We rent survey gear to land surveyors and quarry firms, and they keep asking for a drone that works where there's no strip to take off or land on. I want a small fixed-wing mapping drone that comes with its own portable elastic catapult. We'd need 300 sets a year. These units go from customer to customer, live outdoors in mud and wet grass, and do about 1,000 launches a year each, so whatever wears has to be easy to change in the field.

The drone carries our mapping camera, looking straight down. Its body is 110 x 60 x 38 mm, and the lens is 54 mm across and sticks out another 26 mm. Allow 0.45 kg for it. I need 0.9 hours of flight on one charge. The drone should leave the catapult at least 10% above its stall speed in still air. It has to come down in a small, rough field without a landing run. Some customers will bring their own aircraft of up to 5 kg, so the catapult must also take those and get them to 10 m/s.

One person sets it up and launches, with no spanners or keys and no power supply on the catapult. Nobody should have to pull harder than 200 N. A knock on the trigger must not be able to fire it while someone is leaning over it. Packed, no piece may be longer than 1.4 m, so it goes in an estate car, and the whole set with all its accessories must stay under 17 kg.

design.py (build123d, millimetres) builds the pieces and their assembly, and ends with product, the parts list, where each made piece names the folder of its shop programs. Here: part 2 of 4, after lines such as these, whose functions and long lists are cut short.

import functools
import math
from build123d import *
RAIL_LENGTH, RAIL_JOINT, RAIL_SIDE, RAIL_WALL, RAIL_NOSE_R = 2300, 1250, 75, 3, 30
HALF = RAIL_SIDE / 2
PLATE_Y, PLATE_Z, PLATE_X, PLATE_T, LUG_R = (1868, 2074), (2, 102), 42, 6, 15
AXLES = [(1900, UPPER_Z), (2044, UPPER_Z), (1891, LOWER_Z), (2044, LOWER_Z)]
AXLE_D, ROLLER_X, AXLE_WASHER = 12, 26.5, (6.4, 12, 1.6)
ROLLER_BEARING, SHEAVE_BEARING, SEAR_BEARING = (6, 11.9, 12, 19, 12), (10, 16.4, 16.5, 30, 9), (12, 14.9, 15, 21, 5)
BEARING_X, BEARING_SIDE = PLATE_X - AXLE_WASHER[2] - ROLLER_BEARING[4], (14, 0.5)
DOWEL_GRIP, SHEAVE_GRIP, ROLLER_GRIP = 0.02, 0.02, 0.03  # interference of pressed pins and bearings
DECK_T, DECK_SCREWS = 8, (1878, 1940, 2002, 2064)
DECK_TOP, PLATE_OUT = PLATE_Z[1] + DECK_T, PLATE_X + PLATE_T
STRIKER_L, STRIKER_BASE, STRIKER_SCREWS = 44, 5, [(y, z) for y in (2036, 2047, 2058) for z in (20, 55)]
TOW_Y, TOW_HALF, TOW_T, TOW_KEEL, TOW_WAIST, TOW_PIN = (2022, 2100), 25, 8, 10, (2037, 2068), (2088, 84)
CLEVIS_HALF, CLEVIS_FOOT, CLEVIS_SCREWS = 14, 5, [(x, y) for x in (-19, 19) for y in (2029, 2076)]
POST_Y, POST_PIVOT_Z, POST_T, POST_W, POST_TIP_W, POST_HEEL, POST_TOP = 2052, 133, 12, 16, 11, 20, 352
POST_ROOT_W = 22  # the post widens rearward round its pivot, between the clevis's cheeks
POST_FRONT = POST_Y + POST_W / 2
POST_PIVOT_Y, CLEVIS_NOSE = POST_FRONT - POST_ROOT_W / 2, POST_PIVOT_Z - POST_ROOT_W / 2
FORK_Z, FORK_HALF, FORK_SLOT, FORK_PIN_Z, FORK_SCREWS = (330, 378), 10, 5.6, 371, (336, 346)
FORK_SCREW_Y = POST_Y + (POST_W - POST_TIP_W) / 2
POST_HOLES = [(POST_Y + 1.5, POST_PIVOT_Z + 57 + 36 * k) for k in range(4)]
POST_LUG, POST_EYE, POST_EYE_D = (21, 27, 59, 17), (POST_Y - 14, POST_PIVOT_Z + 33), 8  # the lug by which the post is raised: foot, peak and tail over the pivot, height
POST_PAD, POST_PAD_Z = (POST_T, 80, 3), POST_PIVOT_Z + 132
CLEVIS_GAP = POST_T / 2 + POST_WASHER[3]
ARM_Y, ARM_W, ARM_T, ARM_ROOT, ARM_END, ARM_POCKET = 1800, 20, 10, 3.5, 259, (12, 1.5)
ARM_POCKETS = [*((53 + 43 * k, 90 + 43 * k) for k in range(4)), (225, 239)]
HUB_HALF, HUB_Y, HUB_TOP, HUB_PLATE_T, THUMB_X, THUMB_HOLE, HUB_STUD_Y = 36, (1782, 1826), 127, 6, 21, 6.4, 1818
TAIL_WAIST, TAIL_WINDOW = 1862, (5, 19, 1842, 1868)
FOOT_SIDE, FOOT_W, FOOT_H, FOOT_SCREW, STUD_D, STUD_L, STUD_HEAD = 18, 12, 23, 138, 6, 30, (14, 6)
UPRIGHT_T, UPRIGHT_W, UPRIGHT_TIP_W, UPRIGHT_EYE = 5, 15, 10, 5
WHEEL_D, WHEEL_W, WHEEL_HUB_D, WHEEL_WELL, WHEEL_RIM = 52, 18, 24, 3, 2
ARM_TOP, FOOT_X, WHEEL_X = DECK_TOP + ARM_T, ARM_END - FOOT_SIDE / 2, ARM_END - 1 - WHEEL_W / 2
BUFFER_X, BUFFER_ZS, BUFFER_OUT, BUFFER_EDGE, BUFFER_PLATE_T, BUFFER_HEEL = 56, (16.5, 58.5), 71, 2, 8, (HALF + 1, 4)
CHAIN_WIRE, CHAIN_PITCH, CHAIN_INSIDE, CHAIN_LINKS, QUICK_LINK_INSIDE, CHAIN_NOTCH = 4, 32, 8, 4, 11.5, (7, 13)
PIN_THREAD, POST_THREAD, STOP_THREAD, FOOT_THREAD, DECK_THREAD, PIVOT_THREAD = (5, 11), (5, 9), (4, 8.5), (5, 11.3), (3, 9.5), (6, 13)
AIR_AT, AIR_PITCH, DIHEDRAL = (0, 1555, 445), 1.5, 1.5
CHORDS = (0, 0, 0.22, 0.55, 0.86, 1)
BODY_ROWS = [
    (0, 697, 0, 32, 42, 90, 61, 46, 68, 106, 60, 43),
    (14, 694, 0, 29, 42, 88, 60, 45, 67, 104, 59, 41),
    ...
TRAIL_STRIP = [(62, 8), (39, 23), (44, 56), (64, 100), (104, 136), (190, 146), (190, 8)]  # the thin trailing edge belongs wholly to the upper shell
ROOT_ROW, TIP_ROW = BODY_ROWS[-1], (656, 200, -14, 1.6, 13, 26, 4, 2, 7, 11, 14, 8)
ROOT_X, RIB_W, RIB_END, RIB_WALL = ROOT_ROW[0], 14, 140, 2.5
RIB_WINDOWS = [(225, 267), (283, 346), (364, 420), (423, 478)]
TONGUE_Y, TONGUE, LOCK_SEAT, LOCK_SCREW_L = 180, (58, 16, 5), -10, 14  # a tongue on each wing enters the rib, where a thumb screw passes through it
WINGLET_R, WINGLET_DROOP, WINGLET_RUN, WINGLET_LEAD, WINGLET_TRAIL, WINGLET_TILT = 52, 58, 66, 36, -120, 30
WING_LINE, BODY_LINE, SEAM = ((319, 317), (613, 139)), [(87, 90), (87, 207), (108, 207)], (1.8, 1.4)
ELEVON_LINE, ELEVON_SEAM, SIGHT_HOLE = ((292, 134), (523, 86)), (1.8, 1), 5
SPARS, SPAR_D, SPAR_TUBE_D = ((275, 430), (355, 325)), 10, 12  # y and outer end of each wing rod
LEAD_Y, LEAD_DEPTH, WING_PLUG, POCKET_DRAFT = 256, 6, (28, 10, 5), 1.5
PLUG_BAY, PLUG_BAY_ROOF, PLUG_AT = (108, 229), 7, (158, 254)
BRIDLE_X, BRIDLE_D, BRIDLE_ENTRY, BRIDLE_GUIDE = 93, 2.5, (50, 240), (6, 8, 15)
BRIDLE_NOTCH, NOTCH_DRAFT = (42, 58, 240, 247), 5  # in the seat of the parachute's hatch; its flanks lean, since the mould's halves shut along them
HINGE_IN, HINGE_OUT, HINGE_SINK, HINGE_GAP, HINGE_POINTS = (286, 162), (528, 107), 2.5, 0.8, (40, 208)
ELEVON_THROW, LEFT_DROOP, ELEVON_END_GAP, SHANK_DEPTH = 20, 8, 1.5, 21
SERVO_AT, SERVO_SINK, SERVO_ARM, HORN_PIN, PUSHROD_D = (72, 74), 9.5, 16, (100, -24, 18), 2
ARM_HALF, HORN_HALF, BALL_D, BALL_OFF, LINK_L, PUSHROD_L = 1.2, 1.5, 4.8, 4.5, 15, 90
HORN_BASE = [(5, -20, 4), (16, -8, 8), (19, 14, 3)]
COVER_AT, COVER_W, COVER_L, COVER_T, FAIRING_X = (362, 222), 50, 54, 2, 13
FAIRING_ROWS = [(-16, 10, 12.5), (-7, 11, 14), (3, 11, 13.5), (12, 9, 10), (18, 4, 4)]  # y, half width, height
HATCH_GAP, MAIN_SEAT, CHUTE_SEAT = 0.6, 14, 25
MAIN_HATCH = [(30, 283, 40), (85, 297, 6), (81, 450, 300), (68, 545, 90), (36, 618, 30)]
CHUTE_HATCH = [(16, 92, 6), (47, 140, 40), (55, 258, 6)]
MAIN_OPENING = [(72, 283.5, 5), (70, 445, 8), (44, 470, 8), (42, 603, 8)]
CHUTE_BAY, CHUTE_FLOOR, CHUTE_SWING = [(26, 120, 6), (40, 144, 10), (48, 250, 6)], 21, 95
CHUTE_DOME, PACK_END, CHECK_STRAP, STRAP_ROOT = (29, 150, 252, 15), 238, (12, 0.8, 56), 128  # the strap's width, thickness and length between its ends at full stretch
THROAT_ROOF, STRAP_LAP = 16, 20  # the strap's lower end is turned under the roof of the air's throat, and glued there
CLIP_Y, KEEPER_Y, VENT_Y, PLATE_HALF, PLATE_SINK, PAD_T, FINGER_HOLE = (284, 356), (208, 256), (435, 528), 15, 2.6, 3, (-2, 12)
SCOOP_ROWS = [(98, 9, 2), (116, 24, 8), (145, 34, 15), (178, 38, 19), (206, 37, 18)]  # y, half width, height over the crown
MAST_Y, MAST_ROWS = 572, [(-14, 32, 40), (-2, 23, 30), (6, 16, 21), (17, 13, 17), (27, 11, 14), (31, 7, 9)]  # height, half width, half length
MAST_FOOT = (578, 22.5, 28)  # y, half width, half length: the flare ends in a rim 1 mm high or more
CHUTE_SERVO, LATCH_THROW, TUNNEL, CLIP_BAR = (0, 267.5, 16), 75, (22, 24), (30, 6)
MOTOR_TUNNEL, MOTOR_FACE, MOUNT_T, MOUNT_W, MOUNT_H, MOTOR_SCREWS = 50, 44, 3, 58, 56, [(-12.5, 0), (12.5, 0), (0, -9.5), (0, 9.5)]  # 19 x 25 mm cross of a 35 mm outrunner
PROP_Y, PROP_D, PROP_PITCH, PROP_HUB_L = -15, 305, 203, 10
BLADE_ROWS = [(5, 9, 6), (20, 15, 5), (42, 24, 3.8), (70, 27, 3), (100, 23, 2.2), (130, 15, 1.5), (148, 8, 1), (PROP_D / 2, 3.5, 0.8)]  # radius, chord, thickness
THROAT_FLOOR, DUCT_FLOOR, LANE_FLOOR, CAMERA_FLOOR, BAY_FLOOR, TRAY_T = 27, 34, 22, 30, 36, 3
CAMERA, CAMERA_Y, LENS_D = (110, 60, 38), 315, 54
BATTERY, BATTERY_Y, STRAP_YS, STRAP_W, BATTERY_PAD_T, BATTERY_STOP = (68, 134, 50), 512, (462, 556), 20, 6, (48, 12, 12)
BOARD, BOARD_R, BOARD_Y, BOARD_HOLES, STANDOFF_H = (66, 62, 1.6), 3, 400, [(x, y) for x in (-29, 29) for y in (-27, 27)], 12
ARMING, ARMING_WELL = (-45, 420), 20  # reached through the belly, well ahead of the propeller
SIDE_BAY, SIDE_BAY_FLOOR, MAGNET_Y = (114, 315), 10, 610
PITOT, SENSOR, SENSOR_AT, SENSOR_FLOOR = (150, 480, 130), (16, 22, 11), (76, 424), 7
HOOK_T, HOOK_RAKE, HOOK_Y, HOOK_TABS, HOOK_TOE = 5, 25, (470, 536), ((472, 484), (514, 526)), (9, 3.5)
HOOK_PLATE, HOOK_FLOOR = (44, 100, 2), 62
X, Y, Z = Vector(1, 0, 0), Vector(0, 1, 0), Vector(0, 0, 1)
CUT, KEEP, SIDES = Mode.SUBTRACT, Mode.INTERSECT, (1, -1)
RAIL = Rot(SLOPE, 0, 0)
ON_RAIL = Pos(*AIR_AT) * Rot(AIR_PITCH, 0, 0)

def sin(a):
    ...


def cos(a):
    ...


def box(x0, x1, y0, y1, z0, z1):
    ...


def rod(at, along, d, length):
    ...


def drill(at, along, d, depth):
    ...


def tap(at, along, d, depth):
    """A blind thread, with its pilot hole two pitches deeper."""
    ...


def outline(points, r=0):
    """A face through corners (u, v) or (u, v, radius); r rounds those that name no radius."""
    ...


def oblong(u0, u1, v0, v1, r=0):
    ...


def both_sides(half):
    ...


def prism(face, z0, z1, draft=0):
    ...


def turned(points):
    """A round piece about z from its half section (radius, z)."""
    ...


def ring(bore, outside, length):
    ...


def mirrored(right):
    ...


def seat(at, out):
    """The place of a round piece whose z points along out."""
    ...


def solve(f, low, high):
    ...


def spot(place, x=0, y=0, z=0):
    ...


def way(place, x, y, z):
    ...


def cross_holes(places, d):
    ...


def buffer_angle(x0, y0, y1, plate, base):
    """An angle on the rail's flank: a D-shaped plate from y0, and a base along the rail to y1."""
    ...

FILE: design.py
def make_roller_bearing_inner():
    """With its two side washers."""
    (bore, race, _, _, width), (side, t) = ROLLER_BEARING, BEARING_SIDE
    half = [(bore / 2, 0), (side / 2, 0), (side / 2, t - 0.05), (race / 2, t - 0.05)]
    return turned([*half, *((r, width - z) for r, z in half[::-1])])


def make_roller_bearing_outer():
    return ring(*ROLLER_BEARING[2:4], ROLLER_BEARING[4] - 2 * BEARING_SIDE[1])


def make_sear_spacer():
    """Keeps the sear roller in the middle of its axle."""
    length = BEARING_X - SEAR_BEARING[4] / 2 - 0.15
    return turned([(AXLE_D / 2 + 0.05, 0), (7.3, 0), (7.3, length - 0.7), (6.6, length), (AXLE_D / 2 + 0.05, length)])


def make_striker():
    """Its lip bears on the side plate's edge, so that the screws take no shear."""
    y1, base = PLATE_Y[1], PLATE_OUT + STRIKER_BASE
    y0 = y1 - STRIKER_L
    with BuildPart() as striker:
        with BuildSketch(Plane.XZ.offset(-y1)):
            add(outline([(base - 1, HALF - 10), (base, HALF - 10), (base, HALF - 3, 5.5), (BUFFER_OUT, HALF - 3), (BUFFER_OUT, HALF + 3), (base, HALF + 3, 5.5), (base, HALF + 10), (base - 1, HALF + 10)]))
        extrude(amount=STRIKER_L)
        add(prism(outline([(base + 6, y0), (BUFFER_OUT, y0), (BUFFER_OUT, y1 - BUFFER_PLATE_T - 4)]), 0, RAIL_SIDE), mode=CUT)
        add(buffer_angle(PLATE_OUT, y1, y0, BUFFER_PLATE_T, STRIKER_BASE))
        add(box(PLATE_X, PLATE_OUT, y1 - BUFFER_PLATE_T, y1, BUFFER_EDGE, RAIL_SIDE - BUFFER_EDGE))
        cross_holes(STRIKER_SCREWS, 4.5)
    return striker.part


HUB_SCREWS = [(-THUMB_X, ARM_Y), (THUMB_X, ARM_Y), (0, HUB_STUD_Y)]
TAIL_END, STUD_HOLE = ARM_Y - ARM_W / 2, STUD_D + 0.3


def make_deck():
    """Its tail carries the twist of both arms to the side plates, and widens beside its windows."""
    y0, y1 = PLATE_Y
    with BuildPart() as deck:
        with BuildSketch():
            add(both_sides([(HUB_HALF, TAIL_END, 1), (HUB_HALF, HUB_Y[1], 20), (PLATE_OUT, TAIL_WAIST, 20), (PLATE_OUT, y1, 2), (TOW_HALF, y1, 4), (TOW_HALF, TOW_Y[1], 2)]))
            add([oblong(side * 19, side * 37, y, y + 36, 6) for side in SIDES for y in (1882, 1928, 1974)], mode=CUT)
            add([oblong(-11, 11, y, y + 36, 10) for y in (1882, 1928, 1974)], mode=CUT)
            add([oblong(side * TAIL_WINDOW[0], side * TAIL_WINDOW[1], *TAIL_WINDOW[2:], 6.9) for side in SIDES], mode=CUT)
            with Locations(*CLEVIS_SCREWS):
                Circle(2.75, mode=CUT)
            with Locations(*HUB_SCREWS[:2]):
                Circle(THUMB_HOLE / 2, mode=CUT)
            with Locations(HUB_SCREWS[2]):
                Circle(STUD_HOLE / 2, mode=CUT)
            with Locations(*((side * (PLATE_X + PLATE_T / 2), y) for side in SIDES for y in DECK_SCREWS)):
                Circle(1.7, mode=CUT)
        extrude(amount=DECK_T)
    return deck.part


def make_tow_block():
    top, (pin_y, pin_z) = PLATE_Z[1], TOW_PIN
    with BuildPart() as block:
        add(box(-TOW_HALF, TOW_HALF, *TOW_Y, top - TOW_T, top))
        add([prism(oblong(side * TOW_KEEL, side * 50, *TOW_WAIST, 7.5), top - TOW_T, top) for side in SIDES], mode=CUT)
        add(box(-TOW_KEEL, TOW_KEEL, *TOW_Y, RAIL_SIDE + 2, top))
        add(prism(oblong(-4, 4, pin_y - 14, TOW_Y[1] + 10, 3.5), RAIL_SIDE, pin_z + 9), mode=CUT)
        cross_holes(AXLES[1:2], AXLE_D + 0.1)
        cross_holes([TOW_PIN], 6 - DOWEL_GRIP)
        add([rod((x, y, top), -Z, 5, TOW_T) for x, y in CLEVIS_SCREWS], mode=CUT)
    return block.part


def make_clevis():
    """The post's heel bears on the end of the slot; folded, the post lands on its pad and then lies on the nose."""
    face, nose, gap = POST_FRONT, CLEVIS_NOSE, CLEVIS_GAP
    with BuildPart() as clevis:
        with BuildSketch(Plane.YZ):
            add(outline([(TOW_Y[0], DECK_TOP), (TOW_Y[1], DECK_TOP), (TOW_Y[1], nose), (face + 10, nose, 8.5), (face + 2, POST_PIVOT_Z + 11, 9), (POST_PIVOT_Y - 9, POST_PIVOT_Z + 11, 9),
                         (POST_PIVOT_Y - 18, DECK_TOP + CLEVIS_FOOT, 8.5), (TOW_Y[0], DECK_TOP + CLEVIS_FOOT)]))
        extrude(amount=CLEVIS_HALF, both=True)
        add(box(-TOW_HALF, TOW_HALF, *TOW_Y, DECK_TOP, DECK_TOP + CLEVIS_FOOT))
        add([box(-gap, gap, TOW_Y[0], face, DECK_TOP, 200), box(-gap, gap, *TOW_Y, nose, 200)], mode=CUT)
        cross_holes([(POST_PIVOT_Y, POST_PIVOT_Z)], 8 - DOWEL_GRIP)
        add([rod((x, y, DECK_TOP), Z, 5.5, CLEVIS_FOOT) for x, y in CLEVIS_SCREWS], mode=CUT)
    return clevis.part


def make_post():
    front, rear, root, heel = POST_FRONT, POST_FRONT - POST_W, POST_FRONT - POST_ROOT_W, POST_PIVOT_Z - POST_HEEL
    foot, peak, tail, high = POST_LUG
    with BuildPart() as post:
        with BuildSketch(Plane.YZ):
            add(outline([(front, heel, 1), (front, POST_TOP, 1), (front - POST_TIP_W, POST_TOP, 1), (front - POST_TIP_W, FORK_Z[0] - 10), (rear + 0.5, POST_PIVOT_Z + tail, 8),
                         (rear - high, POST_PIVOT_Z + peak, 2), (root, POST_PIVOT_Z + foot, 3), (root, heel, 6)]))
        extrude(amount=POST_T / 2, both=True)
        cross_holes([(POST_PIVOT_Y, POST_PIVOT_Z)], 8.1)
        cross_holes([(FORK_SCREW_Y, z) for z in FORK_SCREWS], 3.2)
        cross_holes(POST_HOLES, 3.2)
        cross_holes([POST_EYE], POST_EYE_D)
    return post.part


def make_post_pad():
    return unit(*POST_PAD)


def make_post_fork():
    z0, z1 = FORK_Z
    with BuildPart() as fork:
        with BuildSketch(Plane.XZ.offset(-POST_Y)):
            add(oblong(-FORK_HALF, FORK_HALF, z0, z1, 1))
            add(oblong(-POST_T / 2 - 0.05, POST_T / 2 + 0.05, z0 - 5, POST_TOP + 3, 3), mode=CUT)
            add(oblong(-FORK_SLOT / 2, FORK_SLOT / 2, POST_TOP + 7, z1 + 5, 2.7), mode=CUT)
        extrude(amount=POST_W / 2, both=True)
        cross_holes([(POST_Y, FORK_PIN_Z)], 5 - DOWEL_GRIP)
        for z in FORK_SCREWS:
            drill((0, FORK_SCREW_Y, z), X, 3.2, FORK_HALF)
            drill((0, FORK_SCREW_Y, z), -X, 3, FORK_HALF)
    return fork.part


def make_hub():
    """The chain's last link lies on its top, and the next runs down through the notch."""
    notch, deep = CHAIN_NOTCH
    with BuildPart() as hub:
        add(prism(oblong(-HUB_HALF, HUB_HALF, *HUB_Y, 2), PLATE_Z[1] - HUB_PLATE_T, HUB_TOP))
        add([box(-40, 40, TAIL_END - 0.1, HUB_Y[1], 0, DECK_TOP), box(-40, 40, TAIL_END - 0.1, TAIL_END + ARM_W + 0.1, 0, ARM_TOP)], mode=CUT)
        add(prism(oblong(-notch / 2, notch / 2, HUB_Y[0] - deep, HUB_Y[0] + deep, 3.2), DECK_TOP, HUB_TOP), mode=CUT)
        add([rod((x, y, HUB_TOP), -Z, d, HUB_TOP - DECK_TOP) for (x, y), d in zip(HUB_SCREWS, (THUMB_HOLE, THUMB_HOLE, STUD_HOLE))], mode=CUT)
    return hub.part


def make_hub_plate():
    with BuildPart() as plate:
        with BuildSketch():
            add(oblong(-HUB_HALF, HUB_HALF, TAIL_END + 0.5, HUB_Y[1], 3))
            with Locations(*HUB_SCREWS[:2]):
                Circle(3, mode=CUT)
            with Locations(HUB_SCREWS[2]):
                Circle(2.5, mode=CUT)
        extrude(amount=HUB_PLATE_T)
    return plate.part


def make_crossbar_arm():
    width, depth = ARM_POCKET
    with BuildPart() as arm:
        with BuildSketch(Plane.YZ.offset(ARM_ROOT)):
            add(oblong(-ARM_W / 2, ARM_W / 2, 0, ARM_T, 0.2))
        extrude(amount=ARM_END + UPRIGHT_T - ARM_ROOT)
        with BuildSketch(Plane.XY.offset(ARM_T)):
            add([oblong(x0, x1, -width / 2, width / 2, 4) for x0, x1 in ARM_POCKETS])
        extrude(amount=-depth, mode=CUT)
        drill((THUMB_X, 0, 0), Z, THUMB_HOLE, ARM_T)
        drill((FOOT_X, 0, 0), Z, 5.5, ARM_T)
    return arm.part


def make_upright_foot():
    with BuildPart() as foot:
        with BuildSketch():
            RectangleRounded(FOOT_SIDE, FOOT_W, 1)
        extrude(amount=FOOT_H)
        tap((0, 0, 0), Z, *FOOT_THREAD)
        drill((FOOT_SIDE / 2, 0, FOOT_SCREW - ARM_TOP), -X, 4, FOOT_SIDE)
    return foot.part


def make_upright():
    """Its eye fits over the arm's tip and takes the whip; the foot's screw only keeps it there."""
    root, tip, eye = UPRIGHT_W / 2, UPRIGHT_TIP_W / 2, ARM_W / 2 + UPRIGHT_EYE
    with BuildPart() as upright:
        with BuildSketch(Plane.YZ):
            add(both_sides([(eye, DECK_TOP - UPRIGHT_EYE, 3), (eye, ARM_TOP + 3, 3), (root, FOOT_SCREW + 12, 30), (tip, WHEEL_Z + tip + 1, tip - 0.5)]))
            add(oblong(-ARM_W / 2 - 0.15, ARM_W / 2 + 0.15, DECK_TOP - 0.15, ARM_TOP + 0.15, 0.3), mode=CUT)
        extrude(amount=UPRIGHT_T / 2, both=True)
        cross_holes([(0, FOOT_SCREW)], 4.5)
        cross_holes([(0, WHEEL_Z)], 4)
    return upright.part


def make_wheel_hub():
    r, h, well, web = WHEEL_HUB_D / 2, WHEEL_W / 2, WHEEL_HUB_D / 2 - WHEEL_WELL, WHEEL_W / 2 - WHEEL_RIM
    return turned([(2.55, -h), (r - 0.5, -h), (r, 0.5 - h), (r, -web), (well, -web), (well, web), (r, web), (r, h - 0.5), (r - 0.5, h), (2.55, h)])


def make_tyre():
    """As moulded, 3% under the size of its hub."""
    rim, well, h, web = 0.97 * WHEEL_HUB_D / 2, 0.97 * (WHEEL_HUB_D / 2 - WHEEL_WELL), WHEEL_W / 2 - 0.3, WHEEL_W / 2 - WHEEL_RIM
    return turned([(well, -web), (rim, -web), (rim, -h), (WHEEL_D / 2, -h, 7.5), (WHEEL_D / 2, h, 7.5), (rim, h), (rim, web), (well, web)])


# ---------------------------------------------------------------- standard parts
def key_socket(top, flats, depth):
    with BuildSketch(Plane.XY.offset(top)) as hexagon:
        RegularPolygon(flats / 2, 6, major_radius=False)
    extrude(hexagon.sketch, amount=-depth, mode=CUT)


def screw(d, length, head, top, flats):
    with BuildPart() as piece:
        add(turned([(0, -length), (0.38 * d, -length), (d / 2, 0.12 * d - length), *head, (0, top)]))
        key_socket(top, flats, 0.42 * d)
    return piece.part


def cap_screw(d, length):
    r, flats = {3: (2.75, 2.5), 4: (3.5, 3), 5: (4.25, 4), 6: (5, 5)}[d]
    return screw(d, length, [(d / 2, 0), (r, 0), (r, 0.9 * d), (0.9 * r, d)], d, flats)


def button_screw(d, length):
    r, flats = {3: (2.85, 2), 4: (3.8, 2.5), 5: (4.75, 3), 6: (5.25, 4)}[d]
    return screw(d, length, [(d / 2, 0), (r, 0), (r, 0.08 * d), (0.82 * r, 0.34 * d), (0.48 * r, 0.55 * d)], 0.55 * d, flats)


def sunk_screw(d, length):
    return screw(d, length, [(d / 2, -0.62 * d), (1.12 * d, 0)], 0, 0.6 * d)


def shoulder_screw(d, thread, shank, length, head, high, play=0):
    """z = 0 is the shoulder's end. play: how far it is ground under size."""
    r = (shank - play) / 2
    return screw(d, thread, [(d / 2, 0), (r, 0), (r, length), (head / 2, length), (head / 2, length + high)], length + high, shank / 2)


def thumb_screw(d, length, head=16):
    """With a collar under its knurled head."""
    return turned([(0, -length), (0.38 * d, -length), (d / 2, 0.12 * d - length), (d / 2, 0), (d / 2 + 2, 0), (d / 2 + 2, 2.5), (head / 2, 2.5, 0.5), (head / 2, 6.5, 0.8), (0, 6.5)])


def threaded_rod(d, length):
    return turned([(0, -length), (d / 2, -length), (d / 2, 0), (0, 0)])


def dowel(d, length):
    return turned([(0, 0), (0.4 * d, 0), (d / 2, 0.1 * d), (d / 2, length - 0.1 * d), (0.4 * d, length), (0, length)])


def plain_nut(d, flats, high):
    with BuildPart() as nut:
        with BuildSketch():
            RegularPolygon(flats / 2, 6, major_radius=False)
            Circle(d / 2, mode=CUT)
        extrude(amount=high)
    return nut.part


def lock_nut():
    """ISO 7040 M6."""
    with BuildPart() as nut:
        with BuildSketch():
            RegularPolygon(5, 6, major_radius=False)
        extrude(amount=5.2)
        add(turned([(0, 5.2), (4.7, 5.2), (4, 7), (0, 7)]))
        drill((0, 0, 0), Z, 6, 7)
    return nut.part

# ---------------------------------------------------------------- the aircraft's skin
def eased(rows, count):
    """Stations at even steps, on curves that pass through the given ones and never overshoot them."""
    steps = [math.dist(a[:4], b[:4]) for a, b in zip(rows, rows[1:])]
    rates = [[(v - u) / h for u, v in zip(a, b)] for a, b, h in zip(rows, rows[1:], steps)]
    slopes = [rates[0], *([2 * p * q / (p + q) if p * q > 0 else 0 for p, q in zip(a, b)] for a, b in zip(rates, rates[1:])), rates[-1]]
    out = []
    for i in range(count):
        s, k = i * sum(steps) / (count - 1), 0
        while k < len(steps) - 1 and s > steps[k]:
            s, k = s - steps[k], k + 1
        t, h = s / steps[k], steps[k]
        out.append([(1 + 2 * t) * (1 - t) ** 2 * a + t * (1 - t) ** 2 * h * p + t * t * (3 - 2 * t) * b + t * t * (t - 1) * h * q
                    for a, b, p, q in zip(rows[k], rows[k + 1], slopes[k], slopes[k + 1])])
    return out


def poles(row, side):
    """Control points (y, z) of a station's upper or lower curve."""
    _, lead, trail, edge = row[:4]
    return [(lead - f * (lead - trail), side * h) for f, h in zip(CHORDS, (0, *(row[4:8] if side > 0 else row[8:12]), edge))]


def foil(row, at):
    upper, lower = ([at(*p) for p in poles(row, side)] for side in SIDES)
    return Wire([Edge.make_bezier(*upper), Edge.make_line(upper[-1], lower[-1]), Edge.make_bezier(*lower[::-1])])


def rise(x):
    return max(x - ROOT_X, 0) * math.tan(math.radians(DIHEDRAL))


def skin_z(x, y, side=1):
    """Height of the upper or lower skin."""
    rows = [*BODY_ROWS, TIP_ROW]
    a, b = next(pair for pair in zip(rows, rows[1:]) if x <= pair[1][0])
    points = poles([u + (v - u) * (x - a[0]) / (b[0] - a[0]) for u, v in zip(a, b)], side)
    along = lambda t, i: sum(math.comb(5, k) * t ** k * (1 - t) ** (5 - k) * p[i] for k, p in enumerate(points))
    return along(solve(lambda t: along(t, 0) - y, 0, 1), 1) + rise(x)


def on_skin(x, y, sink=0):
    """A place tangent to the upper skin, with its y forward."""
    dx = (skin_z(x + 1, y) - skin_z(x - 1, y)) / 2 if x else 0
    dy = (skin_z(x, y + 1) - skin_z(x, y - 1)) / 2
    return Plane((x, y, skin_z(x, y)), x_dir=(1, 0, dx), z_dir=(-dx, -dy, 1)).location * Pos(0, 0, -sink)


def groove(a, b, width, depth, steps=4):
    """A drafted groove that follows the upper skin from (x, y) a to b."""
    a, b = Vector(*a), Vector(*b)
    across = (b - a).normalized().cross(Z)
    floors = [p + Z * (skin_z(abs(p.X), p.Y) - depth) for k in range(steps + 1) for p in [a + (b - a) * k / steps]]
    return Solid.make_loft([Wire.make_polygon([p + across * u + Z * h for u, h in ((-width / 2, 0), (width / 2, 0), (width / 2 + 0.5, 9), (-width / 2 - 0.5, 9))]) for p in floors], True)


@functools.cache
def body_skin(side):
    wires = []
    for row in eased([(-r[0], *r[1:]) for r in BODY_ROWS[:0:-1]] + BODY_ROWS, 41):
        points, heel = [Vector(row[0], *p) for p in poles(row, side)], Vector(row[0], row[2], 0)
        wires.append(Wire([Edge.make_bezier(*points), Edge.make_line(points[-1], heel), Edge.make_line(heel, points[0])]))
    return Solid.make_loft(wires)


@functools.cache
def wing_skin():
    return Solid.make_loft([foil(row, lambda y, z: Vector(row[0], y, z + rise(row[0]))) for row in (ROOT_ROW, TIP_ROW)], True)


def domes(rows, wall=0, centre=lambda y: 0, sunk=0):
    """A blister lofted along y through ellipses (y, half width, height), whose middles lie sunk under centre(y)."""
    return Solid.make_loft([Wire([Edge.make_ellipse(w - wall, h + sunk - wall, Plane((0, y, centre(y) - sunk), x_dir=X, z_dir=Y))]) for y, w, h in rows])


# The wheels touch the wing's underside.
WHEEL_Z = min(spot(ON_RAIL, x, y, skin_z(x, y, -1)).Z for x in (WHEEL_X - 1.5, WHEEL_X + 1.5) for y in [ARM_Y - AIR_AT[1]]) - WHEEL_D / 2

# The right elevon's frame: x out along the hinge line, y forward, z up.
HINGE_ENDS = [Vector(x, y, skin_z(x, y) - HINGE_SINK) for x, y in (HINGE_IN, HINGE_OUT)]
HINGE_WAY = (HINGE_ENDS[1] - HINGE_ENDS[0]).normalized()
HINGE = Plane(HINGE_ENDS[0], x_dir=HINGE_WAY, z_dir=Z - HINGE_WAY * HINGE_WAY.Z).location
SERVO_Z = skin_z(*tuple(spot(HINGE, *SERVO_AT))[:2]) - spot(HINGE, *SERVO_AT).Z - SERVO_SINK
SERVO = HINGE * Pos(*SERVO_AT, SERVO_Z)
COVER = on_skin(*COVER_AT, COVER_T)
HORN = on_skin(*tuple(spot(HINGE, HORN_PIN[0], HORN_PIN[1] - 8))[:2], 0.6)
HORN_SLOPE = math.degrees(math.asin(way(HINGE.inverse() * HORN, 0, 1, 0).Z))
HORN_FOOT = Pos(0, *tuple(spot(HINGE.inverse() * HORN))[1:]) * Rot(HORN_SLOPE, 0, 0)
SHANK_DIPS = (-10, 22)
CHUTE_HINGE = Pos(0, CHUTE_HATCH[0][1], skin_z(0, CHUTE_HATCH[0][1]) - 0.5)
# The latch servo's shaft stands upright, so the hatch's lift can't turn it.
CHUTE_SERVO_AT = Plane(CHUTE_SERVO, x_dir=-Z, z_dir=-Y).location


def linkage(droop, lean):
    """The pins of horn and servo arm in the elevon's frame, with the elevon down by droop and the arm leaning aft by lean."""
    return spot(Rot(droop, 0, 0), *HORN_PIN), spot(Pos(*SERVO_AT, SERVO_Z) * Rot(lean, 0, 0), 0, 0, SERVO_ARM)


def rod_span(droop, lean):
    horn, arm = linkage(droop, lean)
    return math.hypot(arm.Y - horn.Y, arm.Z - horn.Z)


def arm_lean(droop):
    return solve(lambda lean: rod_span(droop, lean) - rod_span(0, 0), -70, 70)


def pushrod_place(droop):
    """At the servo arm's ball, with -y toward the horn's."""
    horn, arm = linkage(droop, arm_lean(droop))
    return HINGE * Pos(arm + X * (ARM_HALF + BALL_OFF)) * Rot(math.degrees(math.atan2(arm.Z - horn.Z, arm.Y - horn.Y)), 0, 0) * Rot(0, 0, PUSHROD_SKEW)


PUSHROD_OFFSET = HORN_PIN[0] + HORN_HALF - SERVO_AT[0] - ARM_HALF
PUSHROD_SKEW, PUSHROD_SPAN = math.degrees(math.atan2(PUSHROD_OFFSET, rod_span(0, 0))), math.hypot(PUSHROD_OFFSET, rod_span(0, 0))


# ---------------------------------------------------------------- centre body
def pocket(x0, x1, y0, y1, depth, r=4, draft=POCKET_DRAFT):
    """A drafted pocket from the parting plane, upward if depth is positive."""
    return prism(oblong(x0, x1, y0, y1, r), -math.copysign(1, depth), depth, draft)


def pad_place(span):
    return on_skin(0, sum(span) / 2, PLATE_SINK)


def pad_outline(span, grow=0):
    half = (span[1] - span[0]) / 2 + grow
    return oblong(-PLATE_HALF - grow, PLATE_HALF + grow, -half, half, 3 + grow)


def pad_recess(span, run_out=0):
    """run_out: how much further it reaches forward, or aft if negative."""
    return prism(pad_outline((span[0], span[1] + abs(run_out)), 0.3), 0, 12).moved(pad_place(span) * Pos(0, run_out / 2, 0))


def hinge_notch():
    return box(-3, 3, -3, 3, -30, 30)


def shank_hole(dip, side):
    """For a hinge point's shank, forward or aft of its knuckle."""
    return rod((0, 0, 0), Y * side, 3, SHANK_DEPTH).moved(Rot(dip, 0, 0))


BRIDLE_POINTS = [(side * BRIDLE_X, y) for side in SIDES for y, _ in SPARS]


def shared_ways():
    """Half in each shell: motor tunnel, air duct, the grooves for pitot tube and hoses, the seats of the spar tubes and room for the bridle round them."""
    return [rod((0, -20, 0), Y, MOTOR_TUNNEL, MOTOR_FACE + 20), rod((0, MOTOR_FACE - 1, 0), Y, MOTOR_TUNNEL - 2, 14), mount_slot(), rod((*PITOT[:2], 0), Y, 4, PITOT[2]),
            rod((PITOT[0], SENSOR_AT[1], 0), Y, 8, PITOT[1] - SENSOR_AT[1]),
            *(rod((-ROOT_X - 10, y, 0), X, SPAR_TUBE_D + 0.1, 2 * ROOT_X + 20) for y, _ in SPARS), *(rod((x - 4.5, y, 0), X, SPAR_TUBE_D + 6, 9) for x, y in BRIDLE_POINTS)]


def mount_slot():
    return prism(oblong(-MOUNT_W / 2 - 0.2, MOUNT_W / 2 + 0.2, -MOUNT_H / 2 - 0.2, MOUNT_H / 2 + 0.2, 16), 0, -MOUNT_T - 0.1).moved(Plane.XZ.offset(-MOTOR_FACE).location)


def side_bays(depth):
    """Open toward the camera's bay, so that their units slide out."""
    x, y = SIDE_BAY
    return [pocket(side * 60, side * (x + 26), y - 26, y + 26, depth) for side in SIDES]


def sensor_bay(depth):
    """Likewise open toward the autopilot's bay; the hoses have slack in it."""
    return pocket(50, PITOT[0] + 6, SENSOR_AT[1] - 14, SENSOR_AT[1] + 14, depth)


def plug_bays(depth):
    return [pocket(side * PLUG_BAY[0], side * (ROOT_X + 10), PLUG_BAY[1], LEAD_Y + 5.6, depth, 4, 4) for side in SIDES]


def belly_openings():
    """For the lens and the arming switch."""
    return [rod((0, CAMERA_Y, -1), -Z, LENS_D + 1, 90), rod((*ARMING, -1), -Z, ARMING_WELL, 90)]


def hook_recess():
    """For the hook's plate."""
    (width, length, _), y = HOOK_PLATE, sum(HOOK_Y) / 2
    return [prism(oblong(-width / 2 - 0.3, width / 2 + 0.3, y - length / 2 - 0.3, y + length / 2 + 0.3, 10), -HOOK_FLOOR, -HOOK_FLOOR - 15, -POCKET_DRAFT),
            pocket(-4, 4, *HOOK_Y, HOOK_TOE[1] + 1, 1).moved(Pos(0, 0, -HOOK_FLOOR))]


def lower_ways():
    """The lower shell's pockets and grooves."""
    w, l = (0.98 * size for size in CAMERA[:2])  # the foam grips the camera
    return [*shared_ways(), *side_bays(-SIDE_BAY_FLOOR), sensor_bay(-SENSOR_FLOOR), *plug_bays(-LEAD_DEPTH),
            pocket(-21, 21, 54, 125, -THROAT_FLOOR), pocket(-21, 21, 110, 272, -DUCT_FLOOR), prism(both_sides(CHUTE_BAY), 1, -CHUTE_FLOOR, POCKET_DRAFT),
            pocket(-72, 72, 256, 372, -LANE_FLOOR), *(pocket(side * 60, side * (PLUG_BAY[0] + 10), LEAD_Y - 3, LEAD_Y + 3, -LEAD_DEPTH, 1, 4) for side in SIDES),
            prism(oblong(-w / 2, w / 2, CAMERA_Y - l / 2, CAMERA_Y + l / 2, 6), -1, -CAMERA_FLOOR),
            pocket(-60, 60, 362, 442, -BAY_FLOOR), pocket(-43, 43, 430, 600, -BAY_FLOOR),
            *(pocket(-38, 38, y - 12, y + 12, -BAY_FLOOR - 3) for y in STRAP_YS), *(rod((x, BOARD_Y + y, -1), -Z, 9, BAY_FLOOR + 2) for x, y in BOARD_HOLES)]


def trail_strips():
    return [prism(outline([(side * x, y) for x, y in TRAIL_STRIP]), -60, 1) for side in SIDES]


def make_lower_shell():
    with BuildPart() as shell:
        add(body_skin(-1))
        add(lower_ways() + belly_openings() + hook_recess() + trail_strips(), mode=CUT)
    return shell.part


def upper_ways():
    """All that the upper shell's core forms."""
    (x, y, z), (half, roof), mouth = CHUTE_SERVO, TUNNEL, MAIN_HATCH[0][1]
    tunnel = prism(oblong(-half, half, KEEPER_LEG, mouth + 2.3), -1, roof, 5)
    return [*shared_ways(), *side_bays(8), pocket(-21, 21, 54, 140, THROAT_ROOF), prism(both_sides(CHUTE_BAY), -1, CHUTE_SEAT, POCKET_DRAFT),
            prism(both_sides(MAIN_OPENING), -1, MAIN_SEAT, POCKET_DRAFT), tunnel, box(-half, half, KEEPER_LEG, CHUTE_HATCH[2][1], -1, CHUTE_SEAT),
            box(x - 6.1, x + 17.1, y - 6.1, y + 6.1, 0, z + 30), sensor_bay(SENSOR_FLOOR), *plug_bays(PLUG_BAY_ROOF)]


def bridle_notches():
    return [prism(oblong(side * BRIDLE_NOTCH[0], side * BRIDLE_NOTCH[1], *BRIDLE_NOTCH[2:], 1), CHUTE_SEAT, top, draft)
            for side in SIDES for top, draft in ((CHUTE_SEAT - BRIDLE_D - 1, NOTCH_DRAFT), (90, 0))]


def upper_recesses():
    """All that the upper shell's cavity forms: hatch seats, panel lines, the bridle's ways, the vent over the motor."""
    lines = [groove((side * a[0], a[1]), (side * b[0], b[1]), *SEAM) for side in SIDES for a, b in zip(BODY_LINE, BODY_LINE[1:])]
    ways = [groove((side * BRIDLE_X, SPARS[0][0]), (side * x, y), 2 * BRIDLE_D, BRIDLE_D + 0.5) for side in SIDES for x, y in ((BRIDLE_X, SPARS[1][0]), BRIDLE_ENTRY)]
    ways += bridle_notches()
    return [prism(both_sides(MAIN_HATCH), MAIN_SEAT, 90), prism(both_sides(CHUTE_HATCH), CHUTE_SEAT, 90), rod((0, 17, 60), -Z, 5, 40),
            rod((0, MAGNET_Y, MAIN_SEAT + 1), -Z, 8.1, 4), box(-3, 3, -3, 3, -4, 30).moved(CHUTE_HINGE), *lines, *ways, *(rod((x, y, 4), Z, BRIDLE_GUIDE[1] + 0.1, 60) for x, y in BRIDLE_POINTS)]


CHUTE_DIPS = (-20, 35)


def make_upper_shell(drilled=True):
    with BuildPart() as shell:
        add([body_skin(1), *(body_skin(-1).moved(Pos(0, 0.15, 0.1)) & strip for strip in trail_strips())])
        add(upper_ways() + upper_recesses(), mode=CUT)
        if drilled:
            add(shank_hole(CHUTE_DIPS[1], -1).moved(CHUTE_HINGE), mode=CUT)
    return shell.part


def lid(half, seat_z):
    edge = both_sides(half).outer_wire().offset_2d(-HATCH_GAP)
    return body_skin(1) & prism(Face(edge), seat_z, 90)


def main_hatch_hollows():
    under = lambda *sizes: pocket(*sizes).moved(Pos(0, 0, MAIN_SEAT))
    return [under(-54, 54, 300, 445, 20, 12), under(-37, 37, 430, 599, 14, 6), under(-22, 22, 320, 540, 32, 12), rod((0, MAGNET_Y, MAIN_SEAT - 1), Z, 8.1, 4)]


def main_hatch_recesses():
    return [pad_recess(CLIP_Y, -6), pad_recess(VENT_Y), box(-PAD_T, PAD_T, 280, CLIP_Y[0] + 9, 0, 90), box(-PAD_T / 2 - 0.1, PAD_T / 2 + 0.1, 280, CLIP_Y[0] + CLIP_BAR[0] + 1.5, MAIN_SEAT + 32, 90),
            prism(oblong(-9, 9, *(sum(CLIP_Y) / 2 + y for y in FINGER_HOLE), 4), MAIN_SEAT + 32, 90), prism(oblong(-10, 10, VENT_Y[0] + 8, VENT_Y[1] - 8, 4), MAIN_SEAT + 32, 90),
            rod((0, MAST_Y, MAIN_SEAT + 14), Z, 8.1, 60)]


def make_main_hatch():
    with BuildPart() as hatch:
        add(lid(MAIN_HATCH, MAIN_SEAT))
        add(main_hatch_hollows() + main_hatch_recesses(), mode=CUT)
    return hatch.part


KEEPER_LEG, KEEPER_TOE = CHUTE_SERVO[1] - 23, CHUTE_SERVO[1] - 13


def chute_hatch_hollows():
    """For the pack's dome and the check strap."""
    half, y0, y1, high = CHUTE_DOME
    return [way.moved(Pos(0, 0, CHUTE_SEAT)) for way in (pocket(-half, half, y0, y1, high, 8, 3), pocket(-7.5, 7.5, STRAP_ROOT, y0 + 5, high - 2, 1))]


def chute_hatch_recesses():
    return [pad_recess(KEEPER_Y, 6), pad_recess(KEEPER_Y, -6), box(-4.5, 4.5, KEEPER_LEG - 9, KEEPER_TOE + 4, CHUTE_SEAT - 1, 90), hinge_notch().moved(CHUTE_HINGE)]


def make_parachute_hatch(drilled=True):
    with BuildPart() as hatch:
        add(lid([*CHUTE_HATCH[:2], (CHUTE_HATCH[2][0], CHUTE_HATCH[2][1] - 1, CHUTE_HATCH[2][2])], CHUTE_SEAT))
        add(chute_hatch_hollows() + chute_hatch_recesses(), mode=CUT)
        if drilled:
            add(shank_hole(CHUTE_DIPS[0], 1).moved(CHUTE_HINGE), mode=CUT)
    return hatch.part


def make_clip_plate():
    """With a hole for the finger that lifts the hatch."""
    with BuildPart() as plate:
        with BuildSketch():
            add(pad_outline(CLIP_Y))
            add(oblong(-9, 9, *FINGER_HOLE, 4), mode=CUT)
        extrude(amount=PAD_T)
    return plate.part


def make_hatch_clip():
    """The barb snaps under the catch."""
    y, under, root = CLIP_Y[0], TUNNEL[1] - PAD_T, (CLIP_Y[0] - CLIP_Y[1]) / 2
    on_plate = lambda dy, dz, r=0: (*tuple(spot(pad_place(CLIP_Y), 0, root + dy, dz))[1:], r)
    with BuildPart() as clip:
        with BuildSketch(Plane.YZ):
            add(outline([on_plate(0.3, 0), on_plate(CLIP_BAR[0], 0), on_plate(CLIP_BAR[0], -CLIP_BAR[1], 1), on_plate(5.5, -CLIP_BAR[1], 2), (y + 2.8, under - 8), (y + 0.1, under - 8),
                         (y - 1.8, under - 1.6), (y - 1.8, under - 0.7), (y - 0.2, under), (y + 0.1, under + 1)]))
        extrude(amount=PAD_T / 2, both=True)
    return clip.part


def make_hatch_catch():
    """Glued under the roof of the servo's tunnel"""
    with BuildPart() as catch:
        with BuildSketch(Plane.XY.offset(TUNNEL[1] - PAD_T)):
            add(oblong(-12, 12, CLIP_Y[0] - 9.3, CLIP_Y[0] - 0.3, 1))
        extrude(amount=PAD_T)
    return catch.part


def make_hatch_keeper():
    """The latch servo's arm lies on its foot."""
    y, foot = KEEPER_LEG, CHUTE_SERVO[2] - ARM_HALF
    with BuildPart() as keeper:
        add(prism(pad_outline(KEEPER_Y), 0, PAD_T).moved(pad_place(KEEPER_Y)))
        with BuildSketch(Plane.YZ):
            add(outline([(y - 1.5, skin_z(0, y) - 1), (y + 2, skin_z(0, y) - 1), (y + 2, foot), (KEEPER_TOE, foot), (KEEPER_TOE, foot - 3), (y - 1.5, foot - 3)]))
        extrude(amount=3.5, both=True)
    return keeper.part


def make_check_strap():
    """Folded on the pack, and glued at each end. Its elastic core brakes the hatch, and its sheath stops it clear of the propeller."""
    (width, t, free), wall, z = CHECK_STRAP, CHUTE_BAY[0][1] + 0.5, CHUTE_SEAT
    fold = (free + wall + STRAP_ROOT) / 2
    with BuildPart() as strap:
        with BuildSketch(Plane.YZ):
            add(outline([(wall, THROAT_ROOF), (wall - STRAP_LAP, THROAT_ROOF), (wall - STRAP_LAP, THROAT_ROOF - t), (wall + t, THROAT_ROOF - t), (wall + t, z - 1), (fold, z - 1), (fold, z + 1),
                         (STRAP_ROOT + t, z + 1), (STRAP_ROOT + t, z + 12), (STRAP_ROOT, z + 12), (STRAP_ROOT, z + 1 - t), (fold - t, z + 1 - t), (fold - t, z - 1 + t), (wall, z - 1 + t)]))
        extrude(amount=width / 2, both=True)
    return strap.part


def make_parachute():
    """Half a litre as packed. The spring of its pilot chute presses the dome into the hatch."""
    half, y0, _, high = CHUTE_DOME
    with BuildPart() as pack:
        with BuildSketch(Plane.XY.offset(-CHUTE_FLOOR)):
            add(both_sides(CHUTE_BAY))
            offset(amount=-1.6)
            add(oblong(-60, 60, PACK_END, 300), mode=CUT)
        extrude(amount=CHUTE_FLOOR + CHUTE_SEAT - 1.2)
        add(prism(oblong(1 - half, half - 1, y0 + 5, PACK_END, 10), 0, CHUTE_SEAT + high + 2))
    return pack.part


def make_vent():
    with BuildPart() as vent:
        with BuildSketch():
            add(pad_outline(VENT_Y))
            with GridLocations(0, 9, 1, 8):
                SlotOverall(18, 3, mode=CUT)
        extrude(amount=PAD_T)
    return vent.part


def make_scoop():
    """Once the latch lets go, the pilot chute's spring lifts the hatch, the air in the scoop throws it open, and the pilot chute draws the canopy out."""
    crown = lambda y: skin_z(0, y)
    with BuildPart() as scoop:
        add(domes(SCOOP_ROWS, 0, crown, 11))
        add(domes([*SCOOP_ROWS[1:-1], (SCOOP_ROWS[-1][0] + 1, *SCOOP_ROWS[-1][1:])], 2.4, crown, 11), mode=CUT)
        add(body_skin(1), mode=CUT)
        add(box(-60, 60, 0, 300, 0, CHUTE_SEAT + 8), mode=CUT)
    return scoop.part


def make_antenna_mast():
    z = skin_z(0, MAST_Y)
    with BuildPart() as mast:
        for h, w, l in MAST_ROWS:
            with BuildSketch(Plane((0, MAST_Y, z + h))):
                Ellipse(w, l)
        loft()
        with BuildSketch(Plane((0, MAST_FOOT[0], z))):
            Ellipse(*MAST_FOOT[1:])
        extrude(amount=50, both=True, mode=KEEP)
        add(body_skin(1), mode=CUT)
        drill((0, MAST_Y, z + 28), -Z, 8.5, 50)
    return mast.part


MOUNT_HOLES = [(18 * cos(a), 18 * sin(a)) for a in (45, 135, 225, 315)]


def make_motor_mount():
    with BuildPart() as mount:
        with BuildSketch():
            RectangleRounded(MOUNT_W, MOUNT_H, 16)
            Circle(4.5, mode=CUT)
            with Locations(*MOTOR_SCREWS):
                Circle(1.7, mode=CUT)
            with Locations(*MOUNT_HOLES):
                Circle(5.5, mode=CUT)
        extrude(amount=MOUNT_T)
    return mount.part


def make_tray():
    with BuildPart() as tray:
        with BuildSketch():
            add(both_sides([(57, 365, 4), (57, 439, 4), (40, 439, 3), (40, 597, 4)]))
            add([oblong(side * (BATTERY[0] / 2 - 1), side * (BATTERY[0] / 2 + 2.5), y - 11, y + 11, 1) for side in SIDES for y in STRAP_YS], mode=CUT)
            with Locations(*((x, BOARD_Y + y) for x, y in BOARD_HOLES)):
                Circle(1.7, mode=CUT)
            with Locations(ARMING):
                Circle(3.1, mode=CUT)
        extrude(amount=TRAY_T)
    return tray.part


def make_hook_plate():
    (width, length, t), y = HOOK_PLATE, sum(HOOK_Y) / 2
    with BuildPart() as plate:
        with BuildSketch():
            add(oblong(-width / 2, width / 2, y - length / 2, y + length / 2, 10))
            add([oblong(-HOOK_T / 2 - 0.15, HOOK_T / 2 + 0.15, a - HOOK_TOE[0] - 0.3, b + 0.1) for a, b in HOOK_TABS], mode=CUT)
        extrude(amount=t)
    return plate.part


def make_launch_hook():
    """The post's pin pushes on a raked face, which holds the nose down; when the carriage stops, the pin drops off it.

    Its toes are slid forward over its plate, so the launch draws them tighter."""
    jaw = lambda dy, dz, r=0: (*tuple(spot(ON_RAIL.inverse(), 0, POST_Y + dy, FORK_PIN_Z + dz))[1:], r)
    face = lambda dz, r: jaw((2.5 + dz * sin(HOOK_RAKE)) / cos(HOOK_RAKE), dz, r)
    floor, belly = -HOOK_FLOOR - HOOK_PLATE[2], skin_z(0, sum(HOOK_Y) / 2, -1)
    toe, under, top = HOOK_TOE[0], 0.3 - HOOK_FLOOR, HOOK_TOE[1] - HOOK_FLOOR
    tabs = [corner for a, b in HOOK_TABS for corner in ((a, floor), (a, top, 1), (b + toe, top, 1), (b + toe, under, 0.8), (b, under), (b, floor))]
    with BuildPart() as hook:
        with BuildSketch(Plane.YZ):
            add(outline([(HOOK_Y[0], floor), *tabs, (HOOK_Y[1], floor), (HOOK_Y[1], belly + 2, 5), jaw(13, -5, 4), face(-5, 0.8), face(2.5, 2.4),
                         jaw(-10, 2.5, 4), (HOOK_Y[0], belly + 2, 3)]))
        extrude(amount=HOOK_T / 2, both=True)
    return hook.part


# ---------------------------------------------------------------- wings
def elevon_room(grow):
    """The elevon's plan, grow larger at its ends."""
    return box(HINGE_IN[0] - grow, HINGE_OUT[0] + grow, -50, 250, -40, 60)


def wing_top_cuts():
    return [prism(oblong(-COVER_W / 2 - 0.2, COVER_W / 2 + 0.2, -COVER_L / 2 - 0.2, COVER_L / 2 + 0.2, 3), 0, 10).moved(COVER), groove(*WING_LINE, *SEAM, 8),
            box(-30.2, -5, -6.1, 17.1, -6, 15).moved(SERVO), box(-6, 7, -14, 14, -6, 15).moved(SERVO), box(-34, -20, 10, 25, -6, 15).moved(SERVO)]


LEAD_WELL = spot(SERVO, -28, 20)


def wing_bottom_cuts():
    r = SPAR_D / 2 + 0.05
    channel = lambda y, end: Solid.extrude(Plane.YZ.offset(ROOT_X - 10) * outline([(y - r, -40), (y + r, -40), (y + r, r, r - 0.05), (y - r, r, r - 0.05)]), X * (end - ROOT_X + 11))
    length, half = TONGUE[0], TONGUE[1] / 2 + 0.1
    return [*(channel(y, end) for y, end in SPARS), box(ROOT_X - 10, ROOT_X + length + 1, TONGUE_Y - half, TONGUE_Y + half, -40, 0), box(ROOT_X - 10, LEAD_WELL.X + 3, LEAD_Y - 2.5, LEAD_Y + 2.5, -40, 0),
            box(LEAD_WELL.X - 3, LEAD_WELL.X + 3, LEAD_WELL.Y - 3, LEAD_Y, -40, LEAD_WELL.Z - 4.5)]


def make_right_wing(drilled=True):
    with BuildPart() as wing:
        add(wing_skin())
        add([box(0, ROOT_X + RIB_W, RIB_END, 600, -50, 50), box(0, ROOT_X + 0.3, 0, 600, -50, 50)], mode=CUT)
        add(elevon_room(ELEVON_END_GAP) & box(-50, 350, -150, HINGE_GAP, -60, 60).moved(HINGE), mode=CUT)
        add([hinge_notch().moved(HINGE * Pos(u, 0, 0)) for u in HINGE_POINTS], mode=CUT)
        add(wing_top_cuts() + wing_bottom_cuts(), mode=CUT)
        if drilled:
            add([shank_hole(SHANK_DIPS[0], 1).moved(HINGE * Pos(u, 0, 0)) for u in HINGE_POINTS], mode=CUT)
    return wing.part


def make_left_wing(drilled=True):
    return mirrored(make_right_wing(drilled))


def horn_recess():
    return prism(Face(both_sides(HORN_BASE).outer_wire().offset_2d(0.3)), 0, 6).moved(HINGE * Pos(HORN_PIN[0], 0, 0) * HORN_FOOT)


def make_right_elevon(drilled=True):
    """Hinged at its upper skin; the nose is bevelled for the down throw."""
    nose = Plane.YZ.offset(-50) * outline([(-HINGE_GAP, 20), (-HINGE_GAP, -1), (-HINGE_GAP - 40 * sin(ELEVON_THROW + 4), -1 - 40 * cos(ELEVON_THROW + 4)), (-150, -40), (-150, 20)])
    with BuildPart() as elevon:
        add(wing_skin())
        add(elevon_room(0) & Solid.extrude(nose, X * 400).moved(HINGE), mode=KEEP)
        add([horn_recess(), groove(*ELEVON_LINE, *ELEVON_SEAM), *(hinge_notch().moved(HINGE * Pos(u, 0, 0)) for u in HINGE_POINTS)], mode=CUT)
        if drilled:
            add([shank_hole(SHANK_DIPS[1], -1).moved(HINGE * Pos(u, 0, 0)) for u in HINGE_POINTS], mode=CUT)
    return elevon.part


def make_left_elevon(drilled=True):
    return mirrored(make_right_elevon(drilled))


# The winglet is drawn as it lies in its mould, with its root's chord on the y axis.
WINGLET = Pos(TIP_ROW[0], 0, rise(TIP_ROW[0])) * Rot(0, WINGLET_TILT, 0)
WINGLET_PATH = WINGLET_R * math.radians(WINGLET_DROOP) + WINGLET_RUN


def winglet_point(run, y, off):
    """So far along the winglet's bend, and so far off its chord."""
    a = min(math.degrees(run / WINGLET_R), WINGLET_DROOP)
    straight = run - WINGLET_R * math.radians(a)
    return spot(Rot(0, -WINGLET_TILT, 0), (WINGLET_R + off) * sin(a) + straight * cos(a), y, (WINGLET_R + off) * cos(a) - WINGLET_R - straight * sin(a))


def make_right_winglet():
    _, lead, trail, edge, *heights = TIP_ROW
    wires = []
    for k in range(15):
        f = k / 14
        sweep, corner = f * (0.7 + 0.3 * min(1, 2.5 * f)), 12 * max(0, 7 * f - 6) ** 2
        row = (0, lead + (WINGLET_LEAD - lead) * sweep, trail + (WINGLET_TRAIL - trail) * sweep + corner, edge, *(h * (1 - 0.5 * f) for h in heights))
        wires.append(foil(row, lambda y, off: winglet_point(f * WINGLET_PATH, y, off)))
    with BuildPart() as winglet:
        add(Solid.make_loft(wires))
    return winglet.part


def make_left_winglet():
    return mirrored(make_right_winglet())


LOCK_X = ROOT_X + RIB_W / 2


def make_right_root_rib():
    """Glued to the body; the wing's rods pass through it, one of them under a sight hole, and its tongue ends in it."""
    with BuildPart() as rib:
        add(wing_skin())
        add(box(ROOT_X - 1, ROOT_X + RIB_W, RIB_END + 0.3, 600, -50, 50), mode=KEEP)
        with BuildSketch(Plane.YZ.offset(ROOT_X - 1)):
            add([outline([(y, skin_z(ROOT_X + RIB_W, y, side) - side * RIB_WALL) for y, side in ((y0, -1), (y1, -1), (y1, 1), (y0, 1))], 3) for y0, y1 in RIB_WINDOWS])
            with Locations(*((y, 0) for y, _ in SPARS)):
                Circle(SPAR_D / 2 + 0.15)
            add(oblong(TONGUE_Y - TONGUE[1] / 2 - 0.3, TONGUE_Y + TONGUE[1] / 2 + 0.3, -TONGUE[2], 0.5))
        extrude(amount=RIB_W + 2, mode=CUT)
        add(rod((LOCK_X, TONGUE_Y, LOCK_SEAT), Z, 10, 3))
        drill((LOCK_X, TONGUE_Y, LOCK_SEAT), Z, 4.4, LOCK_SCREW_L + 1.5)
        drill((LOCK_X, SPARS[1][0], 0), Z, SIGHT_HOLE, 30)
    return rib.part


def make_wing_tongue():
    """About the lock screw."""
    length, width, t = TONGUE
    with BuildPart() as tongue:
        with BuildSketch():
            add(oblong(0.5 - RIB_W / 2, length + 0.5 - RIB_W / 2, -width / 2, width / 2, 3))
            Circle(2, mode=CUT)
            with Locations((length / 2, 0)):
                SlotOverall(30, 6, mode=CUT)
        extrude(amount=t)
    return tongue.part


def make_left_root_rib():
    return mirrored(make_right_root_rib())


def make_servo_cover():
    slot = oblong(-3, 6.5, -14, 14, 2).moved(Pos(*tuple(spot(COVER.inverse() * SERVO))[:2]) * Rot(0, 0, math.degrees(math.atan2(HINGE_WAY.Y, HINGE_WAY.X))))
    with BuildPart() as cover:
        with BuildSketch():
            RectangleRounded(COVER_W, COVER_L, 3)
            add(slot, mode=CUT)
        extrude(amount=COVER_T / 2, both=True)
    return cover.part


def make_servo_fairing():
    section = lambda y, w, h: Plane.XZ.offset(-y) * outline([(-w, 0), (w, 0), (w, h, 0.45 * min(w, h)), (-w, h, 0.45 * min(w, h))])
    with BuildPart() as fairing:
        loft([section(*row) for row in FAIRING_ROWS])
        loft([section(y - 0.5, w - 1.6, h - 0.4).moved(Pos(0, 0, -1)) for y, w, h in FAIRING_ROWS[:-1]], mode=CUT)
    return fairing.part


def make_horn():
    _, y, z = HORN_PIN
    foot = lambda dy: tuple(spot(HORN_FOOT, 0, dy, 1))[1:]
    with BuildPart() as horn:
        add(prism(both_sides(HORN_BASE), 0, 2).moved(HORN_FOOT))
        with BuildSketch(Plane.YZ):
            add(outline([foot(-14), foot(13.5), (y + 3.5, z + 3.5, 3), (y - 3.5, z + 3.5, 3), (y - 9, 2, 8)]))
            with Locations((y, z)):
                Circle(PUSHROD_D / 2 + 0.1, mode=CUT)
        extrude(amount=HORN_HALF, both=True)
    return horn.part


# ---------------------------------------------------------------- bought units of the aircraft
def make_servo():
    with BuildPart() as servo:
        add(box(-30, -6, -6, 17, -6, 6))
        add(rod((-6, 0, 0), X, 11, 3.5))
        drill((-8, 0, 0), X, 4.9, 6)
    return servo.part

def make_servo_arm():
    with BuildPart() as arm:
        with BuildSketch(Plane.YZ):
            add(oblong(-3, 3, -3, SERVO_ARM + 2.5, 2.4))
            with Locations((0, SERVO_ARM)):
                Circle(PUSHROD_D / 2 + 0.1, mode=CUT)
        extrude(amount=ARM_HALF, both=True)
        add([rod((-7.9, 0, 0), X, 4.8, 8), rod((-2.3, 0, 0), X, 7, 3.5)])
    return arm.part


def make_ball_stud():
    """Its collar seats at z = 0."""
    with BuildPart() as stud:
        add(turned([(0, -6), (1, -6), (1, 0), (2, 0), (2, 1), (1.1, 1.4), (1.1, BALL_OFF), (0, BALL_OFF)]))
        with Locations((0, 0, BALL_OFF)):
            Sphere(BALL_D / 2)
    return stud.part


def make_ball_link():
    """Screwed further on or off the pushrod, it trims the elevon."""
    with BuildPart() as link:
        add([rod((-1.5, 0, 0), X, 7.4, 3), rod((0, -3, 0), -Y, 4, LINK_L - 3)])
        Sphere(BALL_D / 2 + 0.03, rotation=(0, 90, 0), mode=CUT)
        drill((0, -5, 0), -Y, PUSHROD_D, LINK_L)
    return link.part


def make_toggle_switch():
    """Its nut seats at z = 0."""
    with BuildPart() as switch:
        add(turned([(0, -TRAY_T), (3, -TRAY_T), (3, 5), (1.3, 5), (1.6, 14.7, 1.4), (0, 14.7)]))
        add([box(-6.5, 6.5, -4, 4, -13, -TRAY_T), box(-5, 5, -0.4, 0.4, -18, -13)])
    return switch.part


def make_pitot_tube():
    """Total pressure at its tip, static pressure at the side holes"""
    with BuildPart() as tube:
        add(ring(1.6, 4, PITOT[2]))
        drill((-2, 0, PITOT[2] - 10), X, 0.8, 4)
    return tube.part


def make_hinge_fork():
    with BuildPart() as fork:
        add([rod((-2.3, 0, 0), X, 4.4, 4.6), rod((0, 1, 0), Y, 3, 19)])
        drill((-1.1, 0, 0), X, 4.8, 2.2)
        add([box(-1.1, 1.1, -3, 3.5, -3, 3)], mode=CUT)
        add(rod((-2, 0, 0), X, 1.4, 4))
    return fork.part


def make_hinge_eye():
    with BuildPart() as eye:
        add([rod((-1, 0, 0), X, 4.4, 2), box(-1, 1, -4, -1, -1, 1), rod((0, -3.2, 0), -Y, 3, 16.8)])
        drill((-2, 0, 0), X, 1.5, 4)
    return eye.part


def make_motor():
    """3542 outrunner, mounting face at z = 0, with M3 holes on the 19 x 25 cross."""
    with BuildPart() as motor:
        add(turned([(2.55, 0), (14.5, 0), (17.5, 4), (17.5, 7), (14.5, 7), (14.5, 32), (2.55, 32)]))
        for x, y in MOTOR_SCREWS:
            drill((x, y, 0), Z, 3, 6)
    return motor.part


PROP_SEAT = MOTOR_FACE - PROP_Y - PROP_HUB_L / 2


def make_motor_bell():
    """With its shaft and M6 propeller adapter."""
    with BuildPart() as bell:
        add(turned([(0, 1), (2.5, 1), (2.5, 32.2), (14.9, 32.2), (14.9, 7.6), (17.5, 7.6), (17.5, 38), (13, 42), (9, 42), (9, PROP_SEAT), (3, PROP_SEAT), (3, PROP_SEAT + 20), (0, PROP_SEAT + 20)]))
        with Locations(Plane.XY.offset(42)), PolarLocations(12.3, 5):
            Hole(2.2, 10)
    return bell.part


def make_propeller():
    """12 x 8 inch, right-handed about y."""
    def section(r, chord, thick):
        twist = min(math.degrees(math.atan(PROP_PITCH / (2 * math.pi * r))), 12 + r * 1.1)
        return Wire([Edge.make_ellipse(chord / 2, thick / 2, Plane((r, 0, 0), x_dir=(0, sin(twist), -cos(twist)), z_dir=X))])
    blade = Solid.make_loft([section(*row) for row in eased(BLADE_ROWS, 16)])
    with BuildPart() as propeller:
        add([rod((0, -PROP_HUB_L / 2, 0), Y, 22, PROP_HUB_L), blade, blade.rotate(Axis.Y, 180)])
        drill((0, -PROP_HUB_L, 0), Y, 6.1, 2 * PROP_HUB_L)
    return propeller.part


def unit(w, l, h, r=2):
    """A cased unit that stands on z = 0."""
    with BuildPart() as case:
        with BuildSketch():
            RectangleRounded(w, l, r)
        extrude(amount=h)
    return case.part


def make_camera():
    with BuildPart() as camera:
        add(unit(*CAMERA, 6))
        add(turned([(0, 0), (LENS_D / 2, 0), (LENS_D / 2, -26), (20, -26), (18, -23), (0, -23)]))
    return camera.part


def make_battery_pad():
    return unit(BATTERY[0] - 4, BATTERY[1] - 4, BATTERY_PAD_T, 4)


def make_battery_stop():
    """Takes the battery's weight at launch."""
    return unit(*BATTERY_STOP)


def make_battery_strap():
    w, h = BATTERY[0], BATTERY[2] + BATTERY_PAD_T
    with BuildPart() as strap:
        with BuildSketch(Plane.XZ):
            add(oblong(-w / 2 - 1.5, w / 2 + 1.5, -TRAY_T - 1.5, h + 1.5, 1.5))
            add(oblong(-w / 2, w / 2, -TRAY_T, h), mode=CUT)
        extrude(amount=STRAP_W / 2, both=True)
    return strap.part


def make_standoff():
    with BuildPart() as standoff:
        with BuildSketch():
            RegularPolygon(2.75, 6, major_radius=False)
            Circle(1.5, mode=CUT)
        extrude(amount=STANDOFF_H)
    return standoff.part


def make_autopilot():
    with BuildPart() as board:
        with BuildSketch():
            RectangleRounded(*BOARD[:2], BOARD_R)
            with Locations(*BOARD_HOLES):
                Circle(1.6, mode=CUT)
        extrude(amount=BOARD[2])
    return board.part


# ---------------------------------------------------------------- assembly
# Every launch shakes the screws, so all that stay in for good are set with thread lock.
LOCKED = ("Sleeve screw", "Anchor screw", "Ball nut", "Cross pin screw", "Spring post screw", "Stop screw", "Shuttle screw", "Bracket screw", "Block screw", "Leg bracket screw", "Leg pivot",
          "Striker screw", "Deck screw", "Clevis screw", "Fork screw", "Upright screw", "Wheel axle", "Motor screw", "Tray screw", "Board screw")


def named(piece):
    return f"{piece}, thread lock" if piece in LOCKED else piece


def copies(piece, *numbers):
    return [f"{named(piece)}-{n}" for n in numbers or (1,)]


def run(piece, count, first=1):
    return copies(piece, *range(first, first + count))


def flank(side, x, y, z):
    """On the rail's right or left, with z pointing out."""
    return RAIL * seat((side * x, y, z), X * side)


def swapped(side):
    """A piece drawn for the rail's right flank, or the same piece turned over onto the left."""
    return RAIL if side > 0 else RAIL * Pos(0, 0, RAIL_SIDE) * Rot(0, 180, 0)
